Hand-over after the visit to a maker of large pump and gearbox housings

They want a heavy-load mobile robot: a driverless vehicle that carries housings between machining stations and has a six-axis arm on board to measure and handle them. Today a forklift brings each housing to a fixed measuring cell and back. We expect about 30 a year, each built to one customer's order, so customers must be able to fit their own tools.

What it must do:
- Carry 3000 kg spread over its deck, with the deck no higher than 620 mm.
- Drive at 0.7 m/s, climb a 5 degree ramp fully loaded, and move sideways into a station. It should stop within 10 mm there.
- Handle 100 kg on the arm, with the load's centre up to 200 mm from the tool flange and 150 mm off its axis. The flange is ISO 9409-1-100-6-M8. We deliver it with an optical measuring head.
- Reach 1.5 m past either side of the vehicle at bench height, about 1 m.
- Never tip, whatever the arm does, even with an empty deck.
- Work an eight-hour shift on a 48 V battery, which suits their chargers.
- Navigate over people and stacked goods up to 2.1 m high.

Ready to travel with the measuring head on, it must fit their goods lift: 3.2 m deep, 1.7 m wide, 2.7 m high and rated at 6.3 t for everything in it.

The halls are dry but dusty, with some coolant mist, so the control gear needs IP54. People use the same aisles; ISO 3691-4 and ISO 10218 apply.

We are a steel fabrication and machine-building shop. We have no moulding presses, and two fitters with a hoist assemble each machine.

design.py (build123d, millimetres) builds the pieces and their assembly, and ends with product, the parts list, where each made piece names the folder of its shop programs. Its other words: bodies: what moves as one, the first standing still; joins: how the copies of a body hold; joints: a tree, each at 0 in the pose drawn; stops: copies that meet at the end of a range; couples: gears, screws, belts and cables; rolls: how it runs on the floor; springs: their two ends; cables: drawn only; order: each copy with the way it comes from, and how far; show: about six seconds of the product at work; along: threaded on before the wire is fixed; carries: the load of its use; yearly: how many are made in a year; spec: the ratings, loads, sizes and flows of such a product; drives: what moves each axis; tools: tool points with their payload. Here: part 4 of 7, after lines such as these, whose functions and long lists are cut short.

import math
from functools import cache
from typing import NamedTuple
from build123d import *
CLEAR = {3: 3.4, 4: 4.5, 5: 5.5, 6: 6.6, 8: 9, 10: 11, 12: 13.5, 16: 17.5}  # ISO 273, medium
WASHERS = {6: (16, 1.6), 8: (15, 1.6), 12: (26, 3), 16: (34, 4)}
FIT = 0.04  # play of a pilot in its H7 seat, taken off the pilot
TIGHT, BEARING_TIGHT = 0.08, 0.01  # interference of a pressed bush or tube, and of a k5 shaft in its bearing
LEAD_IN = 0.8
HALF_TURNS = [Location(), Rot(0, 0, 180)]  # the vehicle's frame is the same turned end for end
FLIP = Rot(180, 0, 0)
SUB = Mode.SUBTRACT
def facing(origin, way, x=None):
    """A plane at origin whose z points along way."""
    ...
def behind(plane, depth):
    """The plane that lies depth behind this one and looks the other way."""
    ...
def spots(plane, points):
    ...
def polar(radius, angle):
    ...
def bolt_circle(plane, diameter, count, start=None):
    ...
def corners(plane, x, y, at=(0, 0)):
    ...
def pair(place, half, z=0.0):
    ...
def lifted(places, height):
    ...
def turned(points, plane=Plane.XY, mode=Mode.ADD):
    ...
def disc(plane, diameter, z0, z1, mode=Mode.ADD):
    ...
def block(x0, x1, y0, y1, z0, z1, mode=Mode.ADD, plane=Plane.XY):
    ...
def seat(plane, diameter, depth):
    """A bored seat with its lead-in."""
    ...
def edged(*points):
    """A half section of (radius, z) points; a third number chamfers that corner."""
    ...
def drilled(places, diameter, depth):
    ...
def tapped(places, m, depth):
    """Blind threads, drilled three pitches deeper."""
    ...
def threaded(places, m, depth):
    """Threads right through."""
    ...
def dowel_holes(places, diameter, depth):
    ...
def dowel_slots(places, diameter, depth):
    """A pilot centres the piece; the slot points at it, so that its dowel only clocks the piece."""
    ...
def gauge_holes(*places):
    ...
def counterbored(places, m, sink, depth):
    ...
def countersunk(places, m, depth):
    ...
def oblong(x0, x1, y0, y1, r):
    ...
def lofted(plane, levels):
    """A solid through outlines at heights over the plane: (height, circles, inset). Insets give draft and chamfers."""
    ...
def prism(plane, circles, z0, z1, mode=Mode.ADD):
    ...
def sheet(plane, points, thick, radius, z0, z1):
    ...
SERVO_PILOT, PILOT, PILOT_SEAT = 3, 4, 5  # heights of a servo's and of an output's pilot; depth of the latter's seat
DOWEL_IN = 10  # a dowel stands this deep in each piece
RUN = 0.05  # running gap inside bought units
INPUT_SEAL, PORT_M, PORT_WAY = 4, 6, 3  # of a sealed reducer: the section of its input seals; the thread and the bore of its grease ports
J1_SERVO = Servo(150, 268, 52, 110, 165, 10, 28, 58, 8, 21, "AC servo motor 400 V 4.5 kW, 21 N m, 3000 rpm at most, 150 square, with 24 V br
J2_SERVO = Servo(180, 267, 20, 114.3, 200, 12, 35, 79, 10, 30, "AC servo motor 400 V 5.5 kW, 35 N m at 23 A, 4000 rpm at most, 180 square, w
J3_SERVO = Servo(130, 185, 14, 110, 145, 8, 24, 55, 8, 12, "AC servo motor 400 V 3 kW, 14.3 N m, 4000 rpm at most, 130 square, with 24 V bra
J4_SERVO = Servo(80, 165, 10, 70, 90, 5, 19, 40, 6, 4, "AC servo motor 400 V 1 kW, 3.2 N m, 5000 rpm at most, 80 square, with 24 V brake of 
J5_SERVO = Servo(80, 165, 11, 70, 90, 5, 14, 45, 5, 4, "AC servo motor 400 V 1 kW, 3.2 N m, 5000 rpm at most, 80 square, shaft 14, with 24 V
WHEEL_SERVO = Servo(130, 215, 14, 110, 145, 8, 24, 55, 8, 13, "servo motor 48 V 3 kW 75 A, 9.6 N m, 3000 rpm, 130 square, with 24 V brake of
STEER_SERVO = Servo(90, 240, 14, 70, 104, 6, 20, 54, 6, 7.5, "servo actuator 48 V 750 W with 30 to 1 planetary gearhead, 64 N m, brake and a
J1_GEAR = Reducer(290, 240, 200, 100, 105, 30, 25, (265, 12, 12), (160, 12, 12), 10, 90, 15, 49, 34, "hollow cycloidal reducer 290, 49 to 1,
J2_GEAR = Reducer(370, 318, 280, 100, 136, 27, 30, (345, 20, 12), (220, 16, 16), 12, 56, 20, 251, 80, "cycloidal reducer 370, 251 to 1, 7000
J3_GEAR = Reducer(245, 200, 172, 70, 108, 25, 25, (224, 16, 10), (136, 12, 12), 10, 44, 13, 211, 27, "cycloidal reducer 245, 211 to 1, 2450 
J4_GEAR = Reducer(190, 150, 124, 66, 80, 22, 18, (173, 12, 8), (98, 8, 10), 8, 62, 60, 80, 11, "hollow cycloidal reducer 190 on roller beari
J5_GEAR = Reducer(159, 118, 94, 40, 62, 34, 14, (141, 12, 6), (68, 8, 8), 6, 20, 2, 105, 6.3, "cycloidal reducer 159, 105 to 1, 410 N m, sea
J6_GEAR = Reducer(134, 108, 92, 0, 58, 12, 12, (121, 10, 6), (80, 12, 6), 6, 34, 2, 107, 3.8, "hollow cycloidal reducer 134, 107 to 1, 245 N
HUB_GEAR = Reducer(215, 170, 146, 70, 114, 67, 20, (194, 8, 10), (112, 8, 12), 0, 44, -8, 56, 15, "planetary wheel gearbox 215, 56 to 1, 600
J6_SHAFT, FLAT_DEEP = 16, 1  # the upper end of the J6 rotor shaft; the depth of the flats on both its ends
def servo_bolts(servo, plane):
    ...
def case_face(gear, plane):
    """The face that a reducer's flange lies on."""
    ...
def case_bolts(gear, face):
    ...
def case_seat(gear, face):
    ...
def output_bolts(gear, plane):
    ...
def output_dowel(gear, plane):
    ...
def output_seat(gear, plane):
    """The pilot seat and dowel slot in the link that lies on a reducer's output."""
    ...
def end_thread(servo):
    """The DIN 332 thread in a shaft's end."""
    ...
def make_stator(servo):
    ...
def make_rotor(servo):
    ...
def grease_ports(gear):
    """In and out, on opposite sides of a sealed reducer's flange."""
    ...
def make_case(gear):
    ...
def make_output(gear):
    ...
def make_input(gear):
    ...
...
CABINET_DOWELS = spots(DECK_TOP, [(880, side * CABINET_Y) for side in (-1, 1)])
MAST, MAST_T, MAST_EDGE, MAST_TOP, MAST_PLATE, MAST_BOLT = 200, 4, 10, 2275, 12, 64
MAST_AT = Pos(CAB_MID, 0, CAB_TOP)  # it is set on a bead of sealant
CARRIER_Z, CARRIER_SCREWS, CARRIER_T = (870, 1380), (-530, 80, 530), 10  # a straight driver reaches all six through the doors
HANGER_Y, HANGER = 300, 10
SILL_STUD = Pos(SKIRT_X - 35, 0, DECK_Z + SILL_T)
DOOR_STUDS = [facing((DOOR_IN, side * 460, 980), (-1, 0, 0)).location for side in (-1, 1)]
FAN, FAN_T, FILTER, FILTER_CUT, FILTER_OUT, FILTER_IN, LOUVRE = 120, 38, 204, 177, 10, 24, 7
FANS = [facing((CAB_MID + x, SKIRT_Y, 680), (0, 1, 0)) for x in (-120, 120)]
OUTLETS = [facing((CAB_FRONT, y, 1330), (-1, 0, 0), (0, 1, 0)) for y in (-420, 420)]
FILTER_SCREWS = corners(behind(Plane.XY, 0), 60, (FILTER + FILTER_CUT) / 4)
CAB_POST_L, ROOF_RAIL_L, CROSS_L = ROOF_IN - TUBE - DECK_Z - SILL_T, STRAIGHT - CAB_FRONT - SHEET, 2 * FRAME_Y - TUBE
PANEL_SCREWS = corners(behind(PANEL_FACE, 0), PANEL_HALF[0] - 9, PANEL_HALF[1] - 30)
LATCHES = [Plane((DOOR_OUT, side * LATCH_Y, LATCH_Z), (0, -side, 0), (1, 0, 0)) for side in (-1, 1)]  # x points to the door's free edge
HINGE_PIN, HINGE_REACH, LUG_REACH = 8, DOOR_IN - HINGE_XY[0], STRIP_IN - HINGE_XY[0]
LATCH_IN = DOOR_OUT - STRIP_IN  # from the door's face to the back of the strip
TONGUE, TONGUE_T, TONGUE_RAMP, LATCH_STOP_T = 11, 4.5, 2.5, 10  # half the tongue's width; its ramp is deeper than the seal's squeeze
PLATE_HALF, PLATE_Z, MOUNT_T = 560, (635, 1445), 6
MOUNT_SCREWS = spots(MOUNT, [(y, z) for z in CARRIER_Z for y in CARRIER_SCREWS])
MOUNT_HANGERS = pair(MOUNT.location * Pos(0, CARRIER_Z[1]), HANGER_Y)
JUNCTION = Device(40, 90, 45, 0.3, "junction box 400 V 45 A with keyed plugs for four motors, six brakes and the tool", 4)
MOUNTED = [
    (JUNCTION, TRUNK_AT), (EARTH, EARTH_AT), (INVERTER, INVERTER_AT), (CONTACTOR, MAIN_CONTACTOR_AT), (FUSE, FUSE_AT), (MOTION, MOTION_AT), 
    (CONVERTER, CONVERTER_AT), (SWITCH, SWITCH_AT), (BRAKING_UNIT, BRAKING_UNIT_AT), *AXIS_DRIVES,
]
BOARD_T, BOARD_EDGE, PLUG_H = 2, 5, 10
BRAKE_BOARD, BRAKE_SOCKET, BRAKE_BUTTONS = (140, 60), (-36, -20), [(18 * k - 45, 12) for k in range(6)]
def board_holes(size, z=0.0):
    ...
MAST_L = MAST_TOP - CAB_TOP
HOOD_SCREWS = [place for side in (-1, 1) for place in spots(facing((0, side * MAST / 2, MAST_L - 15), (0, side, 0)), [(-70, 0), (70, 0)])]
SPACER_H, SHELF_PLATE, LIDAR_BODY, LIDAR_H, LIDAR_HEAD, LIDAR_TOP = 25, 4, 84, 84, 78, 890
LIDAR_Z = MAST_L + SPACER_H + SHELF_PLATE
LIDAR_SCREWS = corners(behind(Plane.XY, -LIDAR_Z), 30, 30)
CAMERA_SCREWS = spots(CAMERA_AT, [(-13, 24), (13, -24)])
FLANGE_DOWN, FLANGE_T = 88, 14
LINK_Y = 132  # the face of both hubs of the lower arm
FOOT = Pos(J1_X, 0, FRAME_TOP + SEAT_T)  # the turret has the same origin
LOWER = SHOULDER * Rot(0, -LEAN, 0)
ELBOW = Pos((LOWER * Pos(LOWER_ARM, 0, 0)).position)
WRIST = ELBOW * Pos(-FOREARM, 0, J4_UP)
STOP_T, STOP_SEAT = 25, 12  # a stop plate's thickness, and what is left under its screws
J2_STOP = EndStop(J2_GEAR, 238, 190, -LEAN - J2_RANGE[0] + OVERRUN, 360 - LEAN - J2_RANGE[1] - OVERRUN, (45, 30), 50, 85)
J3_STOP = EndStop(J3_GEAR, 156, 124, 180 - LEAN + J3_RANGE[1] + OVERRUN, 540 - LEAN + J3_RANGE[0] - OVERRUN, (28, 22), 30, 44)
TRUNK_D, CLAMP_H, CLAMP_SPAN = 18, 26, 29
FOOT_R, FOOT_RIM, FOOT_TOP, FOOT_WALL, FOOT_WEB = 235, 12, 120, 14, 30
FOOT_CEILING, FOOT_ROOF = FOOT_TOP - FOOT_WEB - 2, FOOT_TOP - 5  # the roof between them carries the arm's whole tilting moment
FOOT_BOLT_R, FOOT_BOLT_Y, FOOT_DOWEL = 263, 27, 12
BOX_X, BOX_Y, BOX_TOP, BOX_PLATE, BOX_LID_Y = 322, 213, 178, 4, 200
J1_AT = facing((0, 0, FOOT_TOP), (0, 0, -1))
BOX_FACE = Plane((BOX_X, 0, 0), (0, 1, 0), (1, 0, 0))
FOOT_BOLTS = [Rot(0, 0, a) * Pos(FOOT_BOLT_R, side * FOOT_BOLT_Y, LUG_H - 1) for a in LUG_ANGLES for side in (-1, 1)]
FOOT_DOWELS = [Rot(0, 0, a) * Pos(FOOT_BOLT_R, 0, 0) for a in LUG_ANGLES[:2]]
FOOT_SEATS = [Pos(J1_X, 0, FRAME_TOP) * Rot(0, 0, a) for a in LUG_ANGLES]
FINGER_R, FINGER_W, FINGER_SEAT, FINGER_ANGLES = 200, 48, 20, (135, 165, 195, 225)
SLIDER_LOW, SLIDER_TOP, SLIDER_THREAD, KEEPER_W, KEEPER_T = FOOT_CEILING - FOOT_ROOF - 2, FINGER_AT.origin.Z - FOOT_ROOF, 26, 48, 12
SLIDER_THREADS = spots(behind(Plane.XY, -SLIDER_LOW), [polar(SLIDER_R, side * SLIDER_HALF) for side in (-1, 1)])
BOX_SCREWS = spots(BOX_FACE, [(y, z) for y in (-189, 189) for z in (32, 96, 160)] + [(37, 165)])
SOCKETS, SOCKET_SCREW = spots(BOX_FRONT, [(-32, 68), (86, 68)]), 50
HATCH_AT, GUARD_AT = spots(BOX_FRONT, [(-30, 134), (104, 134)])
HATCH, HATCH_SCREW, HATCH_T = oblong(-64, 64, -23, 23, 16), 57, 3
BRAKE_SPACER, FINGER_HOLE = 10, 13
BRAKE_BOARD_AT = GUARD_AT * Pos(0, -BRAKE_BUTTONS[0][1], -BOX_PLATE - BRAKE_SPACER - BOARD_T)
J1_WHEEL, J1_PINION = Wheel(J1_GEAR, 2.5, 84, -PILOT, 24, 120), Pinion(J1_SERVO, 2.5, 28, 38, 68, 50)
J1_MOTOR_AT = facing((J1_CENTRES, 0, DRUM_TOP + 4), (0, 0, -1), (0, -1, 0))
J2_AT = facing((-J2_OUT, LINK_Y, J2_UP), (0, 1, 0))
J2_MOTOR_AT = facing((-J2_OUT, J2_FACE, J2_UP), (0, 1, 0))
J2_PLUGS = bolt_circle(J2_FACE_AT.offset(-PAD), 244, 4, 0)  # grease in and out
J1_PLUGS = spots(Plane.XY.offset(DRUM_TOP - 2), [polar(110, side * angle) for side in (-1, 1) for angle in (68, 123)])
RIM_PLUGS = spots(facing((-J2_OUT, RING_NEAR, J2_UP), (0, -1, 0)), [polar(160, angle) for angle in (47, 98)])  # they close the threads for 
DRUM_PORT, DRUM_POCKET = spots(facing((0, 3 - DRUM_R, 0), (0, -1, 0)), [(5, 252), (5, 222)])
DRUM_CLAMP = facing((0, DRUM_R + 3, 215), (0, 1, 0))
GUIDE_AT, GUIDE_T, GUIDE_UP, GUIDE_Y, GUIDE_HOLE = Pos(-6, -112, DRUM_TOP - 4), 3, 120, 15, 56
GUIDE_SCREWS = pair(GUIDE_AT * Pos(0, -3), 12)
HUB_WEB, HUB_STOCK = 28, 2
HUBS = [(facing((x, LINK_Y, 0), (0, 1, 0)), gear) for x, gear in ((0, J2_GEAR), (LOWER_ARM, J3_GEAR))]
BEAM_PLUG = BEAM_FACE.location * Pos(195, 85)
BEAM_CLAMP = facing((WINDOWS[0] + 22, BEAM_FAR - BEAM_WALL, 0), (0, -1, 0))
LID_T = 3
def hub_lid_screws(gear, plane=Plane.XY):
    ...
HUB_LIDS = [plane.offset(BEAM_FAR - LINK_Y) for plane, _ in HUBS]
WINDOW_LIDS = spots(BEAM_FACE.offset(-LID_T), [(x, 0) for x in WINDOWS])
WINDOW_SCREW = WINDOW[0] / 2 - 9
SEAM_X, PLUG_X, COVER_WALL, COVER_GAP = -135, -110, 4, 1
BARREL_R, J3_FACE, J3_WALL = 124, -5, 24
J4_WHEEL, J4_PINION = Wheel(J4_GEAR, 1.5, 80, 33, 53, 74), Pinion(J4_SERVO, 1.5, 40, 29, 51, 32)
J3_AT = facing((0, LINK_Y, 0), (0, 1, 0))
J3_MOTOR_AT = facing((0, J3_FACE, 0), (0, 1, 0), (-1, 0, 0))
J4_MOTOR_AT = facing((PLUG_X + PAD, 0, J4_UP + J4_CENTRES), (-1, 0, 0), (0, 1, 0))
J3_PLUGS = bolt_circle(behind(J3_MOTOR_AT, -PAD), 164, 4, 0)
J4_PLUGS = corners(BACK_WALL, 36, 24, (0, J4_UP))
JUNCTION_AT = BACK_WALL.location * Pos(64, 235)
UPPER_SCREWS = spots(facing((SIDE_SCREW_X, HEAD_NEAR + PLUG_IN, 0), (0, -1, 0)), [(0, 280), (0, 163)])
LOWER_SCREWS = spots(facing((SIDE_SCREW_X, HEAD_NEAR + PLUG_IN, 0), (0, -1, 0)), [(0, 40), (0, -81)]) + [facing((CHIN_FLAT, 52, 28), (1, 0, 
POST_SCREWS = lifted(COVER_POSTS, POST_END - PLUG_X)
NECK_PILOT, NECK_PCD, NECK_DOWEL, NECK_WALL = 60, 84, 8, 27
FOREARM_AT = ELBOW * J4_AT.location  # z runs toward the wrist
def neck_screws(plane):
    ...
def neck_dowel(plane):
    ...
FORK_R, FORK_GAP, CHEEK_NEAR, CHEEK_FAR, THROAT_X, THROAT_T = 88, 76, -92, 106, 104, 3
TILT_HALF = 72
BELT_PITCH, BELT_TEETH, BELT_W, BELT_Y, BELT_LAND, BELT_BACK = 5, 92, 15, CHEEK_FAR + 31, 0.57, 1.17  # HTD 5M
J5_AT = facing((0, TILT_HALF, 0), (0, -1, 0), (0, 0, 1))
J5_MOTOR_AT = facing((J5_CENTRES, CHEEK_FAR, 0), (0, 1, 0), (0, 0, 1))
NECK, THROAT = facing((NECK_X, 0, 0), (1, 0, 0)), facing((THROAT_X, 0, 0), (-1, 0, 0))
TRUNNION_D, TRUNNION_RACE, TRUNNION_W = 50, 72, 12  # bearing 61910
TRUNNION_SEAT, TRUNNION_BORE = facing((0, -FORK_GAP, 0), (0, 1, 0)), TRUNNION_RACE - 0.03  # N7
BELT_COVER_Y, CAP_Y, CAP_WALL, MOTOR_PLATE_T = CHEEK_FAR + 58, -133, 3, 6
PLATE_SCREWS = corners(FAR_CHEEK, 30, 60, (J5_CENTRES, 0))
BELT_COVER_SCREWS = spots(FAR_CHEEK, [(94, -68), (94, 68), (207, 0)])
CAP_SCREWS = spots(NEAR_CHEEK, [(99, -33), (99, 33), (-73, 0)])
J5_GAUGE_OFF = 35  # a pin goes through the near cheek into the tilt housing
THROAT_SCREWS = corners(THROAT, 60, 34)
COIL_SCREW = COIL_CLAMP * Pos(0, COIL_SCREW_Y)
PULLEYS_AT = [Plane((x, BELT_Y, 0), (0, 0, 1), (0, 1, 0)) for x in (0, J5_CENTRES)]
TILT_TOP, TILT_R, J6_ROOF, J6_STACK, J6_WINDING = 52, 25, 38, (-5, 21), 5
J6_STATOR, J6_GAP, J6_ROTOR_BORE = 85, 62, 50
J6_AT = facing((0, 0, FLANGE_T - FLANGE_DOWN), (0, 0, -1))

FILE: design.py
J6_FACE, TILT_LID = case_face(J6_GEAR, J6_AT), Plane.XY.offset(TILT_TOP)
TILT_NEAR, TILT_SIDE = facing((0, -TILT_HALF, 0), (0, -1, 0)), oblong(-TILT_HALF, TILT_HALF, -TILT_HALF, TILT_HALF, TILT_R)
TRUNNION_SHOULDER, TILT_BOSS_H = 56, 3  # the bearing's inner ring is kept between this boss and the trunnion's collar
TILT_BOSS = TILT_NEAR.offset(TILT_BOSS_H)
TRUNNION_PILOT, TRUNNION_WAY, TRUNNION_PCD, TRUNNION_L = 28, 22, 39, FORK_GAP - TILT_HALF - TILT_BOSS_H + TRUNNION_W + 4
TRUNNION_SCREWS, TRUNNION_WAY_L = bolt_circle(TILT_BOSS, TRUNNION_PCD, 4), TILT_HALF + TILT_BOSS_H - 38
# The reducer's input locates the rotor shaft. The 6003 floats in its seat, with room under it and a wave spring over it.
J6_BEARING, J6_FLOAT, WAVE_FITTED, WAVE_D, WAVE_STRIP, WAVE_PRESS = (17, 35, 10), 0.8, 1.5, (29, 34.5), 0.4, 0.2
J6_BEARING_Z = TILT_TOP - WAVE_FITTED - J6_BEARING[2]
J6_BEARING_SEAT, J6_SEAT_DEEP = J6_BEARING[1] + 0.02, TILT_TOP - J6_BEARING_Z + J6_FLOAT  # G6
BRAKE_D, BRAKE_L, BRAKE_DISC, BRAKE_BORE, BRAKE_SINK = 84, 30, (5, 10.5), 22, 8
BRAKE_SCREWS = bolt_circle(TILT_LID, 72, 3, 90)
READER_SCREWS, READER_T, CODE_RING = pair(behind(Plane.XY, -J6_ROOF).location, 26), 4, (27, 33)
TILT_CAP_SCREWS = corners(TILT_LID, 54, 54)
LEAD_WAY, LEAD_WAY_D, LEAD_SLOT_END, LEAD_SLOT_LOW = Pos(0, -56, TILT_TOP), 16, -40, 24  # from the trunnion up to encoder, brake and slip ring
TILT_GAUGES = [TILT_NEAR.location * Pos(-J5_GAUGE_OFF, J5_GAUGE_OFF), facing((-TILT_HALF, 0, -40), (-1, 0, 0)).location]  # of J5 and J6
J6_TUBE, J6_TUBE_SEAT, J6_TUBE_WALL, J6_SHAFT_BORE = 8, 8.1, 0.5, 11
SLIP_LOW, SLIP_ROTOR, SLIP_GRIP = 13, 12, 8  # over the lid: where the slip ring begins; its rotor's diameter; how deep this holds the sleeve
TRUNNION_JOURNAL = TRUNNION_D - FIT / 2  # g6, greased: the J5 reducer locates the tilt housing, and this end floats in its bearing
TRUNNION_COLLAR = TRUNNION_L - 3.5  # its underside, 0.5 clear of the bearing
TRUNNION = edged((TRUNNION_WAY / 2, -PILOT, 1), ((TRUNNION_PILOT - FIT) / 2, -PILOT, LEAD_IN), ((TRUNNION_PILOT - FIT) / 2, 0), (TRUNNION_JOURNAL / 2, 0, LEAD_IN), (TRUNNION_JOURNAL / 2, TRUNNION_COLLAR), (TRUNNION_SHOULDER / 2, TRUNNION_COLLAR), (TRUNNION_SHOULDER / 2, TRUNNION_L, 0.5), (TRUNNION_WAY / 2, TRUNNION_L, 1))
J6_ENDS = J6_AT.origin.Z + J6_GEAR.length + J6_GEAR.stub, TILT_TOP + SLIP_LOW - 1  # the input's end, and the shaft's top
J6_SHAFT_IN, J6_TAIL_ROOM = 15, (J6_GEAR.tail + 2, J6_ENDS[0] + 1)
J6_FLATS = J6_GEAR.bore / 2 - FLAT_DEEP, J6_SHAFT / 2 - FLAT_DEEP
J6_SHAFT_SIDE = edged(
    (J6_SHAFT_BORE / 2, J6_ENDS[0] - J6_SHAFT_IN), ((J6_GEAR.bore - FIT / 2) / 2, J6_ENDS[0] - J6_SHAFT_IN, 0.5), ((J6_GEAR.bore - FIT / 2) / 2, J6_ENDS[0]), (27, J6_ENDS[0], 2), (27, J6_STACK[0] - 2),
    ((J6_ROTOR_BORE - FIT) / 2, J6_STACK[0] - 2), ((J6_ROTOR_BORE - FIT) / 2, J6_STACK[1] + 2, 0.5), (12, J6_STACK[1] + 2), (12, CODE_RING[0]), (10 - FIT / 2, CODE_RING[0]), (10 - FIT / 2, J6_BEARING_Z, 0.3),
    ((J6_BEARING[0] + BEARING_TIGHT) / 2, J6_BEARING_Z), ((J6_BEARING[0] + BEARING_TIGHT) / 2, TILT_TOP + 0.5), ((J6_SHAFT - FIT / 2) / 2, TILT_TOP + 2), ((J6_SHAFT - FIT / 2) / 2, J6_ENDS[1], 0.5), (J6_SHAFT_BORE / 2, J6_ENDS[1]),
)


def lead_slot(inset=0):
    return [(0, y, LEAD_WAY_D / 2 - inset) for y in (LEAD_WAY.position.Y, LEAD_SLOT_END)]


def make_tilt_housing():
    with BuildPart() as housing:
        prism(Plane.XY, TILT_SIDE, J6_FACE.origin.Z, TILT_TOP)
        disc(TILT_NEAR, TRUNNION_SHOULDER, 0, TILT_BOSS_H)
        case_seat(J6_GEAR, J6_FACE)
        disc(Plane.XY, J6_TAIL_ROOM[0], J6_FACE.origin.Z, J6_TAIL_ROOM[1], SUB)
        disc(Plane.XY, J6_STATOR + 0.05, J6_FACE.origin.Z, J6_STACK[1], SUB)
        disc(Plane.XY, J6_STATOR - 3, J6_STACK[1], J6_ROOF, SUB)
        disc(Plane.XY, J6_BEARING[1] - 5, J6_ROOF, TILT_TOP, SUB)
        seat(TILT_LID, J6_BEARING_SEAT, J6_SEAT_DEEP)
        tapped(READER_SCREWS, 3, 7)
        tapped(BRAKE_SCREWS + TILT_CAP_SCREWS, 4, 10)
        output_seat(J5_GEAR, J5_AT)
        tapped(output_bolts(J5_GEAR, behind(J5_AT, 0)), J5_GEAR.bolts[2], 18)
        seat(TILT_BOSS, TRUNNION_PILOT, PILOT_SEAT)
        drilled([TILT_BOSS.location], TRUNNION_WAY, TRUNNION_WAY_L)
        tapped(TRUNNION_SCREWS, 5, 15)
        dowel_holes([LEAD_WAY], LEAD_WAY_D, TILT_TOP)
        prism(Plane.XY, lead_slot(), LEAD_SLOT_LOW, TILT_TOP, SUB)
        gauge_holes(*TILT_GAUGES)
    return housing.part


def make_trunnion():
    with BuildPart() as trunnion:
        turned(TRUNNION)
        drilled(bolt_circle(Plane.XY.offset(TRUNNION_L), TRUNNION_PCD, 4), CLEAR[5], TRUNNION_L)
    return trunnion.part


def make_j6_shaft():
    with BuildPart() as shaft:
        turned(J6_SHAFT_SIDE)
        block(-J6_SHAFT, -J6_FLATS[0], -6, 6, J6_ENDS[0] - J6_SHAFT_IN, J6_ENDS[0] - 0.5, SUB)
        block(-J6_SHAFT, -J6_FLATS[1], -6, 6, TILT_TOP + 3, J6_ENDS[1], SUB)
    return shaft.part


def make_wave_spring():
    """Three waves between z = 0 and its fitted height, whose crests press into brake and bearing."""
    rise, (inside, outside) = WAVE_FITTED + 2 * WAVE_PRESS - WAVE_STRIP, WAVE_D
    with BuildPart() as spring:
        for first in range(0, 360, 120):
            lows = [(angle, rise * (1 - math.cos(math.radians(3 * angle))) / 2 - WAVE_PRESS) for angle in range(first, first + 121, 15)]
            strip = [(inside / 2, 0), (outside / 2, 0), (outside / 2, WAVE_STRIP), (inside / 2, WAVE_STRIP)]
            add(Solid.make_loft([Wire.make_polygon([(*polar(r, angle), low + z) for r, z in strip]) for angle, low in lows]))
    return spring.part


def make_j6_stator():
    with BuildPart() as stator:
        low, high, r, gap = *J6_STACK, J6_STATOR / 2, J6_GAP / 2
        turned(edged((gap, low), (gap + 1.3, low), (gap + 1.3, low - J6_WINDING, 1), (r - 2.5, low - J6_WINDING, 1), (r - 2.5, low), (r, low), (r, high), (r - 2.5, high), (r - 2.5, high + J6_WINDING, 1), (gap + 1.3, high + J6_WINDING, 1), (gap + 1.3, high), (gap, high)))
    return stator.part


def make_j6_rotor():
    with BuildPart() as rotor:
        disc(Plane.XY, J6_GAP - 1.2, J6_STACK[0] - 2, J6_STACK[1] + 2)
        disc(Plane.XY, J6_ROTOR_BORE, J6_STACK[0] - 2, J6_STACK[1] + 2, SUB)
    return rotor.part


def make_j6_brake():
    with BuildPart() as brake:
        low, high, bore = BRAKE_DISC[0] - RUN, BRAKE_DISC[1] + RUN, BRAKE_BORE / 2
        turned(edged((12, 0), (BRAKE_D / 2, 0), (BRAKE_D / 2, BRAKE_L, 1), (bore, BRAKE_L, LEAD_IN), (bore, high), (32, high), (32, low), (12, low)), TILT_LID)
        counterbored(lifted(BRAKE_SCREWS, BRAKE_L), 4, BRAKE_SINK, BRAKE_L)
    return brake.part


def make_j6_brake_disc():
    with BuildPart() as rotor:
        low, high = BRAKE_DISC
        turned([(J6_SHAFT / 2, low), (31.5, low), (31.5, high), (10, high), (10, high + 1), (J6_SHAFT / 2, high + 1)], TILT_LID)
        block(-J6_SHAFT / 2 - 1, -J6_FLATS[1] - FIT, -5, 5, low, high + 1, plane=TILT_LID)
    return rotor.part


def slip_rotor(gap):
    r, top = SLIP_ROTOR / 2 + gap, BRAKE_L + gap
    return [(0, SLIP_LOW), (r, SLIP_LOW), (r, BRAKE_L - 4 - gap), (r + 2, BRAKE_L - 4 - gap), (r + 2, top), (0, top)]


def make_slip_ring_body():
    with BuildPart() as body:
        r = BRAKE_BORE / 2 - RUN
        turned(edged((0, SLIP_LOW), (r, SLIP_LOW, 0.5), (r, BRAKE_L), (r + 2, BRAKE_L), (r + 2, BRAKE_L + 10, 1), (0, BRAKE_L + 10)), TILT_LID)
        turned(slip_rotor(RUN), TILT_LID, SUB)
    return body.part


def make_slip_ring_rotor():
    with BuildPart() as rotor:
        turned(slip_rotor(0), TILT_LID)
        seat(behind(TILT_LID, -SLIP_LOW), J6_TUBE_SEAT, SLIP_GRIP)
    return rotor.part


def make_j6_reader():
    with BuildPart() as reader:
        turned([(12, J6_ROOF - READER_T), (31, J6_ROOF - READER_T), (31, J6_ROOF), (12, J6_ROOF)])
        drilled(lifted(READER_SCREWS, READER_T), CLEAR[3], READER_T)
    return reader.part


def make_j6_code_ring():
    with BuildPart() as ring:
        turned([(10, CODE_RING[0]), (14, CODE_RING[0]), (14, CODE_RING[1] - 3), (20, CODE_RING[1] - 3), (20, CODE_RING[1]), (10, CODE_RING[1])])
    return ring.part


def tilt_cap_body(wall):
    with BuildPart() as body:
        disc(TILT_LID, BRAKE_D + 8 - 2 * wall, 0, BRAKE_L + 5 - wall)
        add(lofted(TILT_LID, [(0, oblong(-19, 19, -70, 19, 14), wall), (BRAKE_L + 15 - wall, oblong(-17, 17, -70, 17, 14), wall)]))
    return body.part


def make_tilt_cap():
    with BuildPart() as cap:
        prism(TILT_LID, TILT_SIDE, 0, COVER_WALL)
        add(tilt_cap_body(0))
        add(tilt_cap_body(2.5), mode=SUB)
        drilled(lifted(TILT_CAP_SCREWS, COVER_WALL), CLEAR[4], COVER_WALL)
    return cap.part


# ---------------------------------------------------------------- tool flange and measuring head

FLANGE_D, FLANGE_PCD, FLANGE_RECESS, RECESS_DEEP, FLANGE_DOWEL = 125, 100, 63, 6, 8  # ISO 9409-1-100-6-M8
FLANGE_FACE, FLANGE_SINK, FLANGE_SPIGOT = Plane.XY.offset(FLANGE_T), 6.5, 15
FLANGE_THREADS, FLANGE_PIN = bolt_circle(FLANGE_FACE, FLANGE_PCD, 6), spots(FLANGE_FACE, [(FLANGE_PCD / 2, 0)])
FLANGE_GAUGE = facing((-FLANGE_D / 2, 0, FLANGE_T / 2), (-1, 0, 0)).location
RECESS_FLOOR, TOOL_THREAD, SOCKET_THREAD, SOCKET_CORE = FLANGE_T - RECESS_DEEP, 8, 11, 14.5  # M16 x 1.5 for the tool's socket
SOCKET_END = RECESS_FLOOR - SOCKET_THREAD - 3
FLANGE = edged(
    (J6_TUBE_SEAT / 2, -FLANGE_SPIGOT), ((J6_GEAR.bore - FIT) / 2, -FLANGE_SPIGOT, LEAD_IN), ((J6_GEAR.bore - FIT) / 2, 0), ((FLANGE_D - FIT) / 2, 0, 0.5), ((FLANGE_D - FIT) / 2, FLANGE_T, 1),
    (FLANGE_RECESS / 2, FLANGE_T, LEAD_IN), (FLANGE_RECESS / 2, RECESS_FLOOR), (J6_TUBE_SEAT / 2, RECESS_FLOOR),
)
J6_TUBE_LOW = SOCKET_END - 2  # the sleeve is glued into the flange and stays with the arm; its upper end turns the slip ring
J6_TUBE_L = J6_TUBE_LOW - J6_AT.origin.Z + TILT_TOP + SLIP_LOW + SLIP_GRIP
TOOL = facing((0, 0, -FLANGE_DOWN), (0, 0, -1))  # z runs down, y toward the near side
NECK_D, NECK_L, DOME_D, ADAPTER_L, ADAPTER_BORE, ADAPTER_PLATE, KEY_WAY_D = 52, 27, 127, 43, 30, (120, 8), 19
ADAPTER_FLANK = [(NECK_D / 2, NECK_L - 3), (NECK_D / 2 + 6, NECK_L + 1), (DOME_D / 2 - 10, NECK_L + 4), (DOME_D / 2, ADAPTER_L - 5)]
ADAPTER_PILOT = FLANGE_RECESS - 2 * FIT  # with room for the place of the dowel beside it
ADAPTER_FOOT = [(ADAPTER_BORE / 2, -PILOT, LEAD_IN), (ADAPTER_PILOT / 2, -PILOT, LEAD_IN), (ADAPTER_PILOT / 2, 0), (ADAPTER_PLATE[0] / 2, 0, 0.5)]
ADAPTER_CROWN = [(DOME_D / 2, ADAPTER_L), (ADAPTER_BORE / 2, ADAPTER_L)]
ADAPTER_FACE = Plane.XY.offset(ADAPTER_L)
ADAPTER_THREADS = bolt_circle(ADAPTER_FACE, 84, 6, 0)
ADAPTER_SCREWS, ADAPTER_PIN = lifted(FLANGE_THREADS, ADAPTER_PLATE[1] - FLANGE_T), Pos(FLANGE_PCD / 2, 0) * FLIP
KEY_WAYS = lifted(FLANGE_THREADS, ADAPTER_L - FLANGE_T)  # with the sensor off, a straight driver reaches the six screws through floor, roof and adapter
HEAD_X, HEAD_Y, HEAD_R, HEAD_END, HEAD_WALL, HEAD_PLATE = 150, 155, 12, 177, 4, 6
HEAD_SEAM = -80  # the folded walls meet here
HEAD_FACE, HEAD_WINDOW = Plane.XY.offset(HEAD_END), 68
SENSOR_X, SENSOR_Y, SENSOR_H, LENS_D, LENS_H = 80, 82, 35, 48, 21
SENSOR_SCREWS = corners(HEAD_FACE, 74, 56)
PORT_AT = Plane((0, HEAD_Y, 108), (1, 0, 0), (0, 1, 0))  # its y points up
PORT_SCREWS, HUB_SCREWS = pair(PORT_AT.location * Pos(0, 48), 20), pair(PORT_AT.location * Pos(0, 50), 58)


def make_tool_flange():
    with BuildPart() as flange:
        turned(FLANGE)
        disc(Plane.XY, 16, RECESS_FLOOR - SOCKET_THREAD, RECESS_FLOOR, SUB)
        dowel_holes([Pos(0, 0, RECESS_FLOOR)], SOCKET_CORE, RECESS_FLOOR - SOCKET_END)
        counterbored(output_bolts(J6_GEAR, FLANGE_FACE), J6_GEAR.bolts[2], FLANGE_SINK, FLANGE_T)
        dowel_slots(output_dowel(J6_GEAR, FLANGE_FACE), J6_GEAR.dowel, FLANGE_T)
        threaded(FLANGE_THREADS, 8, FLANGE_T)
        drilled(FLANGE_PIN, FLANGE_DOWEL, FLANGE_T)
        gauge_holes(FLANGE_GAUGE)
    return flange.part


def make_tool_adapter():
    with BuildPart() as adapter:
        wide, thick = ADAPTER_PLATE
        turned(edged(*ADAPTER_FOOT, (wide / 2, thick), (NECK_D / 2, thick), *ADAPTER_FLANK, *ADAPTER_CROWN))
        countersunk(ADAPTER_SCREWS, 8, thick)
        drilled(KEY_WAYS, KEY_WAY_D, ADAPTER_L - NECK_L)
        drilled([ADAPTER_PIN], FLANGE_DOWEL, thick)
        tapped(ADAPTER_THREADS, 6, 8)
    return adapter.part


def make_j6_sleeve():
    return make_ring(J6_TUBE - 2 * J6_TUBE_WALL, J6_TUBE, J6_TUBE_L)


def make_head_front():
    with BuildPart() as wall:
        sheet(Plane.XY, [(HEAD_X, HEAD_SEAM), (HEAD_X, HEAD_Y), (-HEAD_X, HEAD_Y), (-HEAD_X, HEAD_SEAM)], HEAD_WALL, HEAD_R - HEAD_WALL, ADAPTER_L, HEAD_END)
        drilled([PORT_AT.location], 52, HEAD_WALL)
        threaded(PORT_SCREWS, 4, HEAD_WALL)
        drilled(HUB_SCREWS, CLEAR[4], HEAD_WALL)
    return wall.part


def make_head_back():
    with BuildPart() as wall:
        sheet(Plane.XY, [(-HEAD_X, HEAD_SEAM), (-HEAD_X, -HEAD_Y), (HEAD_X, -HEAD_Y), (HEAD_X, HEAD_SEAM)], HEAD_WALL, HEAD_R - HEAD_WALL, ADAPTER_L, HEAD_END)
    return wall.part


def head_plate(z):
    prism(Plane.XY, oblong(HEAD_WALL - HEAD_X, HEAD_X - HEAD_WALL, HEAD_WALL - HEAD_Y, HEAD_Y - HEAD_WALL, HEAD_R - HEAD_WALL), z, z + HEAD_PLATE)


def make_head_roof():
    with BuildPart() as plate:
        head_plate(ADAPTER_L)
        drilled(lifted(ADAPTER_THREADS, HEAD_PLATE), CLEAR[6], HEAD_PLATE)
        disc(ADAPTER_FACE, 56, 0, HEAD_PLATE, SUB)
        drilled(lifted(KEY_WAYS, HEAD_PLATE), KEY_WAY_D, HEAD_PLATE)
    return plate.part


def make_head_floor():
    with BuildPart() as plate:
        head_plate(HEAD_END - HEAD_PLATE)
        prism(HEAD_FACE, oblong(-HEAD_WINDOW, HEAD_WINDOW, -62, 62, 14), -HEAD_PLATE, 0, SUB)
        threaded(SENSOR_SCREWS, 4, HEAD_PLATE)
    return plate.part


def make_sensor():
    with BuildPart() as sensor:
        prism(HEAD_FACE, oblong(-SENSOR_X, SENSOR_X, -SENSOR_Y, SENSOR_Y, 5), 0, SENSOR_H)
        prism(HEAD_FACE, oblong(-55, 55, -42, 42, 5), -50, 0)
        turned([(LENS_D / 2 - 4, SENSOR_H), (LENS_D / 2, SENSOR_H), (LENS_D / 2, SENSOR_H + LENS_H), (LENS_D / 2 - 4, SENSOR_H + LENS_H)], HEAD_FACE)
        disc(Plane(HEAD_FACE.location * Pos(68, -9)), 9, SENSOR_H, SENSOR_H + 10)  # its pilot laser
        drilled(lifted(SENSOR_SCREWS, SENSOR_H), CLEAR[4], SENSOR_H)
    return sensor.part


def make_sensor_lens():
    with BuildPart() as lens:
        disc(HEAD_FACE, LENS_D - 8, SENSOR_H, SENSOR_H + LENS_H - 4)
    return lens.part


def make_side_camera():
    with BuildPart() as camera:
        turned(edged((0, -45), (25, -45), (25, 0), (36, 0), (36, 30, 1.5), (24, 30, 1), (24, 8), (0, 8)), PORT_AT)
        prism(PORT_AT, oblong(-28, 28, 40, 58, 3), 0, 13)
        block(-16, 16, 30, 42, 0, 4, plane=PORT_AT)
        counterbored(lifted(PORT_SCREWS, 13), 4, 5, 13)
    return camera.part


def make_side_lens():
    with BuildPart() as lens:
        disc(PORT_AT, 48, 8, 11)
    return lens.part


def make_tool_hub():
    with BuildPart() as hub:
        block(-65, 65, 40, 58, -HEAD_WALL - 40, -HEAD_WALL, plane=PORT_AT)
        block(-48, 48, 40, 58, -HEAD_WALL - 3, -HEAD_WALL, SUB, PORT_AT)
        threaded(lifted(HUB_SCREWS, -HEAD_WALL), 4, 8)
    return hub.part


# ---------------------------------------------------------------- where the pieces stand

HERE = [Location()]
SIDES = (-1, 1)


def within(outer, places):
    """Places of a sub-assembly, in each of its own places."""
    return [a * b for a in (outer if isinstance(outer, list) else [outer]) for b in places]


def tube_along_y(x, z, hole_side):
    return Plane((x, -CROSS_L / 2, z), hole_side, (0, 1, 0)).location


OUTRIGGERS = within(HALF_TURNS, [Pos(side * (x + PLATE_T / 2), 0, 0) for side in SIDES for x in (BAY_X, CASTOR_BAY_X)])
QUARTERS = within(HALF_TURNS, [Location(), FLIP])
SHELVES, JACK_SHELVES = (within(Pos(0, 0, SHELF_Z + thick / 2), QUARTERS) for thick in (SHELF_T, JACK_SHELF_T))
LIFT_PADS = [Pos((turn * Pos(BAY_X + PLATE_T + LIFT_PAD / 2, INNER_Y - LIFT_PAD / 2)).position) * Pos(0, 0, FRAME_LOW) for turn in QUARTERS]
LEDGE_Z = {"upper": SLOT_TOP, "lower": FLOOR_GAP, "slot": SLOT_LOW - SHEET, "top": SKIRT_TOP - 30}  # the top ledges bear on the frame when a skirt is pushed
LEDGES = {name: within(HALF_TURNS, [Pos(0, 0, z)]) for name, z in LEDGE_Z.items()}
STOPS = within(HALF_TURNS, STOP_BASE) + STOP_SIDE + STOP_REAR
POST_PLACES = spots(Plane.XY, POSTS)
BULKHEADS = within(HALF_TURNS, [Pos(BAY_X, 0)])
EARTH_STUDS = [FRAME_STUD, SILL_STUD, *DOOR_STUDS, FOOT * BOX_FACE.location * Pos(-135, 110) * FLIP]
HINGES = [Pos(HINGE_XY[0], side * HINGE_XY[1], z) for side in SIDES for z in HINGE_Z]
HINGE_ARMS = [place * Pos(0, 0, HINGE_T) * (FLIP if place.position.Y < 0 else Location()) for place in HINGES]
FAN_PLACES = [plane.offset(-FILTER_IN).location for plane in FANS]
MAST_CORNERS = corners(Plane(MAST_AT), MAST_BOLT, MAST_BOLT)
FAR_PLUG_AT = HALF_TURNS[1] * BATTERY_PLUG_AT
HUB_INPUT_AT = Plane(HUB_AT.origin, WHEEL_MOTOR_AT.x_dir, HUB_AT.z_dir)

J1_CASE, J1_MOTOR = FOOT * J1_AT.location, FOOT * J1_MOTOR_AT.location
J1_INPUT = J1_CASE * Rot(0, 0, 180 / J1_WHEEL.count)  # a gap of the gear faces the pinion
J2_CASE, J2_OUTPUT, J2_MOTOR = FOOT * J2_AT.location, LOWER * HUBS[0][0].location, FOOT * J2_MOTOR_AT.location
J3_CASE, J3_OUTPUT, J3_MOTOR = ELBOW * J3_AT.location, LOWER * HUBS[1][0].location, ELBOW * J3_MOTOR_AT.location
J3_INPUT = J3_MOTOR * Pos(0, 0, LINK_Y - J3_FACE)
J4_MOTOR, J4_INPUT = ELBOW * J4_MOTOR_AT.location, FOREARM_AT * Rot(0, 0, 180 / J4_WHEEL.count)
J5_CASE, J5_MOTOR, J6_CASE = WRIST * J5_AT.location, WRIST * J5_MOTOR_AT.location, WRIST * J6_AT.location
J6_INPUT, TOOL_AT = J6_CASE * Rot(0, 0, 180), WRIST * TOOL.location
J1_GEAR_AT, J4_GEAR_AT = (place * behind(Plane.XY, gear.length + gear.stub).location for place, gear in ((J1_INPUT, J1_GEAR), (J4_INPUT, J4_GEAR)))
STEERS, PULLEYS = within(UNITS, [STEER_AT.location]), [WRIST * plane.location for plane in PULLEYS_AT]
BEARING_AT = WRIST * TRUNNION_SEAT.offset(-TRUNNION_W).location
J2_STOP_AT, J3_STOP_AT, J1_PIN_AT = J2_CASE * Pos(0, 0, -J2_GEAR.nose), J3_CASE * Pos(0, 0, -J3_GEAR.nose), FOOT * Pos(0, 0, FOOT_ROOF)

J2_BUFFERS, J3_BUFFERS = ([place * horn.location for horn in stop.horns] for place, stop in ((J2_STOP_AT, J2_STOP), (J3_STOP_AT, J3_STOP)))
CLAMPS = [FOOT * DRUM_CLAMP.location, LOWER * BEAM_CLAMP.location]
TOOL_SOCKET_AT = J6_CASE * Pos(0, 0, RECESS_FLOOR - 1)

# ---------------------------------------------------------------- screws, dowels and washers

# Cap screws are of class 12.9, the others of 10.9, and all go in with medium threadlocker.
# Grease plugs, and the faces of motors and links that close a grease room, get anaerobic sealant.
CAP, BUTTON_HEAD, SUNK_HEAD = "Cap screw", "Button screw", "Countersunk screw"
STANDARD = {CAP: "ISO4762", BUTTON_HEAD: "ISO7380", SUNK_HEAD: "ISO10642"}
FIXINGS = {}  # what it holds: (piece, body, places)
SMALL_PARTS = {}  # piece: (what is bought, function, sizes)


def fix(job, body, kind, m, length, places):
    name = f"{kind} M{m}x{length}"
    FIXINGS[job], SMALL_PARTS[name] = (name, body, places), (f"{STANDARD[kind]} M{m}x{length}", make_screw, (STANDARD[kind], m, length))


def pin(job, body, diameter, length, places):
    name = f"Dowel {diameter}x{length}"
    FIXINGS[job], SMALL_PARTS[name] = (name, body, places), (f"ISO2338 {diameter}x{length}", make_dowel, (diameter, length))


def spacers(job, body, m, outside, height, places):
    name = f"Spacer M{m}x{height}"
    FIXINGS[job], SMALL_PARTS[name] = (name, body, places), (f"spacer sleeve for M{m}, {outside} x {height}, steel", make_ring, (CLEAR[m], outside, height))


def plugs(job, body, places, m=10, name="Grease plug"):
    FIXINGS[job], SMALL_PARTS[name] = (name, body, places), (f"ISO4026 M{m}x{m}", make_plug, (m,))


def shaft_end(job, body, servo, length, place):
    """The washer and screw that keep a pinion or pulley on its shaft."""
    m = end_thread(servo)
    outside, thick = {5: (20, 2), 6: (24, 3), 8: (35, 4)}[m]
    name = f"Shaft end washer M{m}"
    FIXINGS[f"{job} washer"], SMALL_PARTS[name] = (name, body, [place]), (f"thick washer for M{m}, {outside} x {thick}, steel", make_ring, (CLEAR[m], outside, thick))
    fix(job, body, CAP, m, length, lifted([place], thick))


def fix_on_washers(job, body, kind, m, length, places):
    """For heads that would sink into nylon or cast aluminium, or into a wide hole."""
    name, (outside, thick) = f"Washer M{m}", WASHERS[m]
    FIXINGS[f"{job} washers"], SMALL_PARTS[name] = (name, body, places), (f"hardened washer for M{m}, {outside} x {thick}, steel", make_ring, (CLEAR[m], outside, thick))
    fix(job, body, kind, m, length, lifted(places, thick))


def fix_reducer(job, gear, case, output, bodies, lengths, link=0, fix_output=fix, stop=((), 0)):
    """link: the thickness of the link under the output's screws. stop: the angles of the case's screws that hold a stop too, and its thickness under their heads."""
    flange = behind(Plane.XY, gear.nose + gear.thick) if gear is J5_GEAR else Plane.XY.offset(-gear.nose)
    bolts = {(k + 0.5) * 360 / gear.case[1]: bolt for k, bolt in enumerate(within(case, case_bolts(gear, flange)))}
    if stop[0]:
        fix(f"{job} stop", bodies[0], CAP, gear.case[2], lengths[2], lifted([bolts.pop(angle % 360) for angle in stop[0]], stop[1]))
    fix(f"{job} case", bodies[0], CAP, gear.case[2], lengths[0], list(bolts.values()))
    heads = behind(Plane.XY, gear.length - gear.bolts[2]) if gear.through else Plane.XY.offset(link)
    fix_output(f"{job} output", bodies[1], CAP, gear.bolts[2], lengths[1], within(output, output_bolts(gear, heads)))
    if gear.dowel:
        pin(f"{job} dowel", bodies[1], gear.dowel, 2 * DOWEL_IN, within(output, output_dowel(gear, Plane.XY.offset(-DOWEL_IN))))


def fix_servo(job, body, servo, length, place):
    fix(job, body, CAP, servo.m, length, within(place, servo_bolts(servo, behind(Plane.XY, servo.flange))))


def under(places, depth):
    """Heads on the far side of a wall."""
    return [place * Pos(0, 0, -depth) * FLIP for place in places]


fix("castors", "base", CAP, 12, 25, within(CASTORS, CASTOR_SCREWS))
fix("jacks", "base", CAP, 12, 35, within(JACKS, JACK_SCREWS))
for k, jack in enumerate(JACKS, 1):
    fix(f"jack foot {k}", f"jack {k}", SUNK_HEAD, 12, 45, within(jack, lifted(JACK_FOOT_THREADS, JACK_FOOT_T)))
fix("posts", "base", CAP, 10, 35, within(within(UNITS, POST_PLACES), POST_BOLTS))
fix("post ends", "base", CAP, 12, 25, within(UNITS, under(POST_PLACES, WASHER_T - POST_LOW)))
for k, unit in enumerate(UNITS, 1):
    fix_reducer(f"wheel {k}", HUB_GEAR, unit * HUB_AT.location, unit * HUB_AT.location, (f"swivel {k}", f"wheel {k}"), (40, 45), WHEEL_WEB)
    fix_servo(f"wheel motor {k}", f"swivel {k}", WHEEL_SERVO, 30, unit * WHEEL_MOTOR_AT.location)
    fix_servo(f"steering motor {k}", f"swivel {k}", STEER_SERVO, 30, STEERS[k - 1])
    shaft_end(f"steering pinion {k}", f"steering rotor {k}", STEER_SERVO, 20, STEERS[k - 1] * Pos(0, 0, STEER_PINION.z1))
    fix(f"inner ring {k}", f"swivel {k}", CAP, 12, 40, within(unit, lifted(INNER_BOLTS, SPRUNG_Z - 4 - SLEW_SINK - RING_Z)))
    pin(f"inner ring dowels {k}", f"swivel {k}", 8, 20, within(unit, lifted(INNER_DOWELS, -DOWEL_IN)))
    fix(f"guide tubes {k}", f"carrier {k}", CAP, 8, 25, within(within(unit, GUIDE_TUBES), GUIDE_BOLTS))
    fix(f"outer ring {k}", f"carrier {k}", CAP, 12, 40, within(unit, lifted(OUTER_BOLTS, SPRUNG_TOP - SPRUNG_Z)))
    pin(f"striker {k}", f"swivel {k}", STOP_PIN, STOP_PIN_L, [unit * Pos(STOP_PIN_R, 0, SWIVEL_Z)])
    pin(f"steering stops {k}", f"carrier {k}", STOP_PIN, STOP_PIN_L, within(unit, under(STOP_PINS, 0)))
fix("battery", "base", CAP, BATTERY.m, 12, device_screws(BATTERY, BATTERY_AT))
fix("battery floor", "base", SUNK_HEAD, 8, 25, within(HALF_TURNS, FLOOR_SCREWS))
fix("charging plate", "base", BUTTON_HEAD, 5, 10, device_screws(CHARGER, CHARGER_AT))
fix("drive trays", "base", BUTTON_HEAD, 5, 10, within(HALF_TURNS, [screw for device, place in ON_TRAY for screw in device_screws(device, place)]) + device_screws(BATTERY_PLUG, FAR_PLUG_AT))
fix("scanners", "base", CAP, 5, 12, within(HALF_TURNS, within(SCANNER_AT, lifted(SCANNER_SCREWS, BRACKET_T))))
for name, row in (("upper", UPPER_TABS), ("lower", LOWER_TABS)):
    fix_on_washers(f"{name} skirts", "base", BUTTON_HEAD, 6, 12, within(HALF_TURNS, under(within(row, [Pos(0, -TAB_HOLE)]), SHEET)))
for k, turn in enumerate(HALF_TURNS, 1):
    fix(f"side bumper {k}", "base", BUTTON_HEAD, 5, 10, within(turn, SIDE_BUMPER_SCREWS))
    fix(f"end bumper {k}", "base", BUTTON_HEAD, 5, 10, within(turn, END_BUMPER_SCREWS))
fix("deck", "base", SUNK_HEAD, 10, 30, DECK_SCREWS)

fix("cabinet", "base", CAP, 10, 25, CABINET_SCREWS)
pin("cabinet dowels", "base", CABINET_DOWEL, 20, lifted(CABINET_DOWELS, -DECK_T))
pin("hangers", "base", HANGER, 24, lifted(MOUNT_HANGERS, -MOUNT_T - CARRIER_T))
fix("main switch", "base", BUTTON_HEAD, 5, 10, within(MAIN_SWITCH_AT, MAIN_SWITCH_SCREWS))
fix("mounting plate", "base", BUTTON_HEAD, 6, 16, MOUNT_SCREWS)
for m in (4, 5, 6):
    fix(f"M{m} units", "base", BUTTON_HEAD, m, EAR_T + MOUNT_T, [screw for device, place in MOUNTED if device.m == m for screw in device_screws(device, place)])
fix("filters", "base", BUTTON_HEAD, 4, 8, within([plane.location for plane in FANS + OUTLETS], lifted(FILTER_SCREWS, SHEET)))
fix("charge socket", "base", BUTTON_HEAD, 5, 10, within(INLET_AT, lifted(INLET_SCREWS, SHEET)))
pin("hinge pins", "base", HINGE_PIN, 2 * HINGE_T, lifted(HINGES, -HINGE_T / 2))
fix("panel", "left door", BUTTON_HEAD, 4, 8, lifted(PANEL_SCREWS, DOOR_T))
for name, plane in zip(("left", "right"), LATCHES):
    fix(f"{name} cam", f"{name} latch", BUTTON_HEAD, 5, 10, under([plane.location], LATCH_IN + TONGUE_T))
fix("mast", "base", CAP, 8, 16, under(MAST_CORNERS, SHEET + TUBE_T))
spacers("lidar spacers", "base", 8, 16, SPACER_H, lifted(MAST_CORNERS, MAST_L))
fix("lidar shelf", "base", CAP, 8, 40, lifted(MAST_CORNERS, LIDAR_Z))
fix("lidar", "base", CAP, 5, 12, within(MAST_AT, lifted(LIDAR_SCREWS, SHELF_PLATE)))
fix("hood", "base", BUTTON_HEAD, 4, 6, within(MAST_AT, lifted(HOOD_SCREWS, SHEET)))
fix("camera", "base", CAP, 4, 40, within(MAST_AT, lifted(CAMERA_SCREWS, 35)))

fix("foot", "base", CAP, 16, 75, within(FOOT, FOOT_BOLTS))
pin("foot dowels", "base", FOOT_DOWEL, 24, within(FOOT, lifted(FOOT_DOWELS, -DECK_T)))
fix("connector plate", "base", BUTTON_HEAD, 5, 12, within(FOOT, lifted(BOX_SCREWS, BOX_PLATE)))
fix("service sockets", "base", BUTTON_HEAD, 4, 8, within(FOOT, [screw for place in SOCKETS for screw in pair(place, SOCKET_SCREW, 4)]))
fix("lid and guard", "base", BUTTON_HEAD, 4, 8, within(FOOT, pair(HATCH_AT, HATCH_SCREW, HATCH_T) + pair(GUARD_AT, HATCH_SCREW, HATCH_T)))
spacers("brake board spacers", "base", 3, 6, BRAKE_SPACER, within(FOOT * BRAKE_BOARD_AT, board_holes(BRAKE_BOARD, BOARD_T)))
fix("brake board", "base", CAP, 3, 16, within(FOOT * BRAKE_BOARD_AT, under(board_holes(BRAKE_BOARD), 0)))
fix_reducer("J1", J1_GEAR, J1_CASE, J1_CASE, ("turret", "base"), (45, 50, 65), FOOT_WEB, stop=(FINGER_ANGLES, FINGER_SEAT))
fix_reducer("J2", J2_GEAR, J2_CASE, J2_OUTPUT, ("turret", "lower arm"), (50, 60, 65), HUB_WEB, fix_on_washers, (J2_STOP.angles, STOP_SEAT))
fix_reducer("J3", J3_GEAR, J3_CASE, J3_OUTPUT, ("arm housing", "lower arm"), (45, 50, 55), HUB_WEB, fix_on_washers, (J3_STOP.angles, STOP_SEAT))
fix_reducer("J4", J4_GEAR, FOREARM_AT, FOREARM_AT, ("arm housing", "forearm"), (35, 90))
fix_reducer("J5", J5_GEAR, J5_CASE, J5_CASE, ("forearm", "tilt housing"), (25, 70))
fix_reducer("J6", J6_GEAR, J6_CASE, J6_CASE, ("tilt housing", "tool"), (25, 16), FLANGE_T - FLANGE_SINK)
fix("J1 stop pin", "J1 stop pin", CAP, 12, 35, within(J1_PIN_AT, lifted(SLIDER_THREADS, KEEPER_T)))
for job, body, place in zip(("drum clamp", "beam clamp"), ("turret", "lower arm"), CLAMPS):
    fix(job, body, CAP, 6, 35, lifted([place], CLAMP_H))
fix_servo("J1 motor", "turret", J1_SERVO, 70, J1_MOTOR)
fix_servo("J2 motor", "turret", J2_SERVO, 40, J2_MOTOR)
fix_servo("J3 motor", "arm housing", J3_SERVO, 30, J3_MOTOR)
fix_servo("J4 motor", "arm housing", J4_SERVO, 20, J4_MOTOR)
fix_servo("J5 motor", "forearm", J5_SERVO, 16, J5_MOTOR)
fix("J1 gear", "J1 input", CAP, 6, 35, within(J1_GEAR_AT, J1_WHEEL.screws))
fix("J4 gear", "J4 input", CAP, 5, 65, within(J4_GEAR_AT, J4_WHEEL.screws))
shaft_end("J1 pinion", "J1 rotor", J1_SERVO, 30, J1_MOTOR * Pos(0, 0, J1_PINION.z1))
shaft_end("J4 pinion", "J4 rotor", J4_SERVO, 25, J4_MOTOR * Pos(0, 0, J4_PINION.z1))
shaft_end("large pulley", "J5 input", J5_SERVO, 12, PULLEYS[0] * Pos(0, 0, BELT_W + 1))
shaft_end("small pulley", "J5 rotor", J5_SERVO, 16, PULLEYS[1] * Pos(0, 0, BELT_W + 1))
plugs("turret plugs", "turret", within(FOOT, J1_PLUGS + J2_PLUGS + RIM_PLUGS + [DRUM_PORT]))
plugs("lower arm plug", "lower arm", [LOWER * BEAM_PLUG])
plugs("housing plugs", "arm housing", within(ELBOW, J3_PLUGS + J4_PLUGS))
plugs("J5 plugs", "forearm", within(J5_CASE, grease_ports(J5_GEAR)), PORT_M, "Wrist grease plug")
plugs("J6 plugs", "tilt housing", within(J6_CASE, grease_ports(J6_GEAR)), PORT_M, "Wrist grease plug")
fix("cable guide", "turret", BUTTON_HEAD, 5, 10, within(FOOT, lifted(GUIDE_SCREWS, GUIDE_T)))
fix("hub lids", "lower arm", BUTTON_HEAD, 4, 10, within(LOWER, [screw for (_, gear), lid in zip(HUBS, HUB_LIDS) for screw in hub_lid_screws(gear, lid.offset(LID_T))]))
fix("window lids", "lower arm", SUNK_HEAD, 4, 10, within(LOWER, [screw for place in WINDOW_LIDS for screw in pair(place, WINDOW_SCREW, LID_T)]))
fix("junction box", "arm housing", BUTTON_HEAD, 4, 10, within(ELBOW, device_screws(JUNCTION, JUNCTION_AT)))
fix_on_washers("lower cover", "arm housing", BUTTON_HEAD, 6, 14, within(ELBOW, lifted(LOWER_SCREWS, COVER_WALL)))
fix_on_washers("upper cover", "arm housing", BUTTON_HEAD, 6, 14, within(ELBOW, lifted(UPPER_SCREWS + POST_SCREWS, COVER_WALL)))
fix_on_washers("neck", "forearm", CAP, 8, 45, within(WRIST, neck_screws(behind(NECK, NECK_WALL))))
pin("neck dowel", "forearm", NECK_DOWEL, 2 * DOWEL_IN, within(WRIST, neck_dowel(NECK.offset(-DOWEL_IN))))
fix("throat lid", "forearm", SUNK_HEAD, 4, 10, within(WRIST, lifted(THROAT_SCREWS, THROAT_T)))
fix("motor plate", "forearm", CAP, 6, 16, within(WRIST, lifted(PLATE_SCREWS, MOTOR_PLATE_T)))
fix("belt cover", "forearm", CAP, 4, 12, within(WRIST, lifted(BELT_COVER_SCREWS, COVER_WALL)))
fix("wrist cap", "forearm", CAP, 4, 12, within(WRIST, lifted(CAP_SCREWS, COVER_WALL)))
fix("lead clamp", "forearm", CAP, 4, 12, within(WRIST, lifted([COIL_SCREW], COVER_WALL)))
fix("trunnion", "tilt housing", CAP, 5, 30, within(WRIST, lifted(TRUNNION_SCREWS, TRUNNION_L)))
fix("J6 reader", "tilt housing", CAP, 3, 10, within(WRIST, lifted(READER_SCREWS, READER_T)))

fix("J6 brake", "tilt housing", CAP, 4, 30, within(WRIST, lifted(BRAKE_SCREWS, BRAKE_L - BRAKE_SINK)))
fix("tilt cap", "tilt housing", BUTTON_HEAD, 4, 12, within(WRIST, lifted(TILT_CAP_SCREWS, COVER_WALL)))
fix("adapter", "tool", SUNK_HEAD, 8, 20, within(TOOL_AT, ADAPTER_SCREWS))
pin("adapter dowel", "tool", FLANGE_DOWEL, 16, within(J6_CASE, lifted(FLANGE_PIN, -8)))
fix("head", "tool", CAP, 6, 12, within(TOOL_AT, lifted(ADAPTER_THREADS, HEAD_PLATE)))
fix("sensor", "tool", CAP, 4, 40, within(TOOL_AT, lifted(SENSOR_SCREWS, SENSOR_H)))
fix("side camera", "tool", CAP, 4, 12, within(TOOL_AT, lifted(PORT_SCREWS, 8)))
fix("tool hub", "tool", BUTTON_HEAD, 4, 10, within(TOOL_AT, HUB_SCREWS))


def at(places, piece):
    return [place * piece for place in places]


def small_parts(name):
    _, make, sizes = SMALL_PARTS[name]
    return at([place for piece, _, places in FIXINGS.values() if piece == name for place in places], make(*sizes))


def fixing(job):
    """The copies that do one job."""
    piece, _, places = FIXINGS[job]
    earlier = list(FIXINGS.values())[: list(FIXINGS).index(job)]
    first = sum(len(others) for name, _, others in earlier if name == piece)
    return [f"{piece}-{first + k + 1}" for k in range(len(places))]


if __name__ == "__main__":
    assembly = Compound(children=[
        Location() * make_battery_floor(),  # Battery floor-1
        *at(within(HALF_TURNS, [Pos(0, BEAM_Y)]), make_main_beam()),  # Main beam
        *at(BULKHEADS, make_bulkhead()),  # Bulkhead
        *at(BULKHEADS, make_edge_guard()),  # Edge guard
        *at(HALF_TURNS, make_floor_rail()),  # Floor rail
        *at(EARTH_STUDS, make_earth_stud()),  # Earth stud
        Location() * make_arm_pad(),  # Arm pad-1
        HALF_TURNS[1] * make_rear_pad(),  # Rear pad-1
        *at(OUTRIGGERS, make_outrigger()),  # Outrigger
        *at(SHELVES, make_castor_shelf()),  # Castor shelf
        *at(JACK_SHELVES, make_jack_shelf()),  # Jack shelf
        *at(LIFT_PADS, make_lift_pad()),  # Lift pad
        *at(FOOT_SEATS, make_foot_seat()),  # Foot seat
        *at(HALF_TURNS, make_drive_tray()),  # Drive tray
        *at(within(HALF_TURNS, [Pos(0, RAIL_W / 2 - INNER_Y, FRAME_TOP - RAIL_T)]), make_deck_rail()),  # Deck rail
        *at(HALF_TURNS, make_side_web()),  # Side web
        *at(HALF_TURNS, make_end_web()),  # End web
        *at(within(HALF_TURNS, LOWER_TABS) + within(HALF_TURNS, UPPER_TABS), make_skirt_tab()),  # Skirt tab
        *at(within(HALF_TURNS, [SCANNER_AT]), make_scanner_bracket()),  # Scanner bracket
        *at(within(HALF_TURNS, [SCANNER_WAY.location]), make_grommet(SCANNER_WAY_D, WEB_T)),  # Scanner grommet
        *at(within(HALF_TURNS, EDGE_GROMMETS), make_grommet(EDGE_LEAD_D, WEB_T)),  # Edge grommet
        *at(within(HALF_TURNS, [SCANNER_AT]), make_scanner_body()),  # Safety scanner
        *at(CASTORS, make_castor_plate()),  # Castor plate
        *at(CASTORS, make_castor_fork()),  # Castor fork
        *at(CASTORS, make_castor_wheels()),  # Castor wheels
        *at(JACKS, make_jack_case()),  # Jack case
        *at(JACKS, make_jack_ram()),  # Jack ram
        *at(JACKS, make_jack_foot()),  # Jack foot
        *at(JACKS, make_jack_sole()),  # Jack sole
        *at(within(UNITS, POST_PLACES), make_guide_post()),  # Guide post
        *at(within(UNITS, lifted(POST_PLACES, POST_LOW - WASHER_T)), make_stop_washer()),  # Stop washer
        *at(within(UNITS, lifted(POST_PLACES, SPRING_LOW)), make_wheel_spring()),  # Wheel spring
        *at(within(UNITS, GUIDE_TUBES), make_guide_tube()),  # Guide tube
        *at(within(UNITS, GUIDE_TUBES + under(GUIDE_TUBES, GUIDE_L)), make_guide_bush()),  # Guide bush
        *at(UNITS, make_sprung_plate()),  # Sprung plate
        *at(within(UNITS, LIMITS), make_limit_switch()),  # Limit switch
        *at(UNITS, make_slewing_outer()),  # Slewing ring outer
        *at(UNITS, make_slewing_inner()),  # Slewing ring inner
        *at(UNITS, make_swivel_plate()),  # Swivel plate
        *at(UNITS, make_wheel_leg()),  # Wheel leg
        *at(within(UNITS, pair(Location(), GUSSET_X)), make_leg_gusset()),  # Leg gusset
        *at(within(UNITS, [HUB_AT.location]), make_wheel_hub()),  # Wheel hub
        *at(within(UNITS, [HUB_AT.location]), make_tyre()),  # Tyre
        *at(within(UNITS, [HUB_AT.location]), make_case(HUB_GEAR)),  # Wheel gearbox case
        *at(within(UNITS, [HUB_AT.location]), make_main_bearings(HUB_GEAR)),  # Wheel gearbox bearings
        *at(within(UNITS, [HUB_AT.location]), make_seals(HUB_GEAR)),  # Wheel gearbox seals
        *at(within(UNITS, [HUB_AT.location]), make_output(HUB_GEAR)),  # Wheel gearbox output
        *at(within(UNITS, [HUB_INPUT_AT.location]), make_input(HUB_GEAR)),  # Wheel gearbox input
        *at(within(UNITS, [WHEEL_MOTOR_AT.location]), make_stator(WHEEL_SERVO)),  # Wheel motor stator
        *at(within(UNITS, [WHEEL_MOTOR_AT.location]), make_rotor(WHEEL_SERVO)),  # Wheel motor rotor
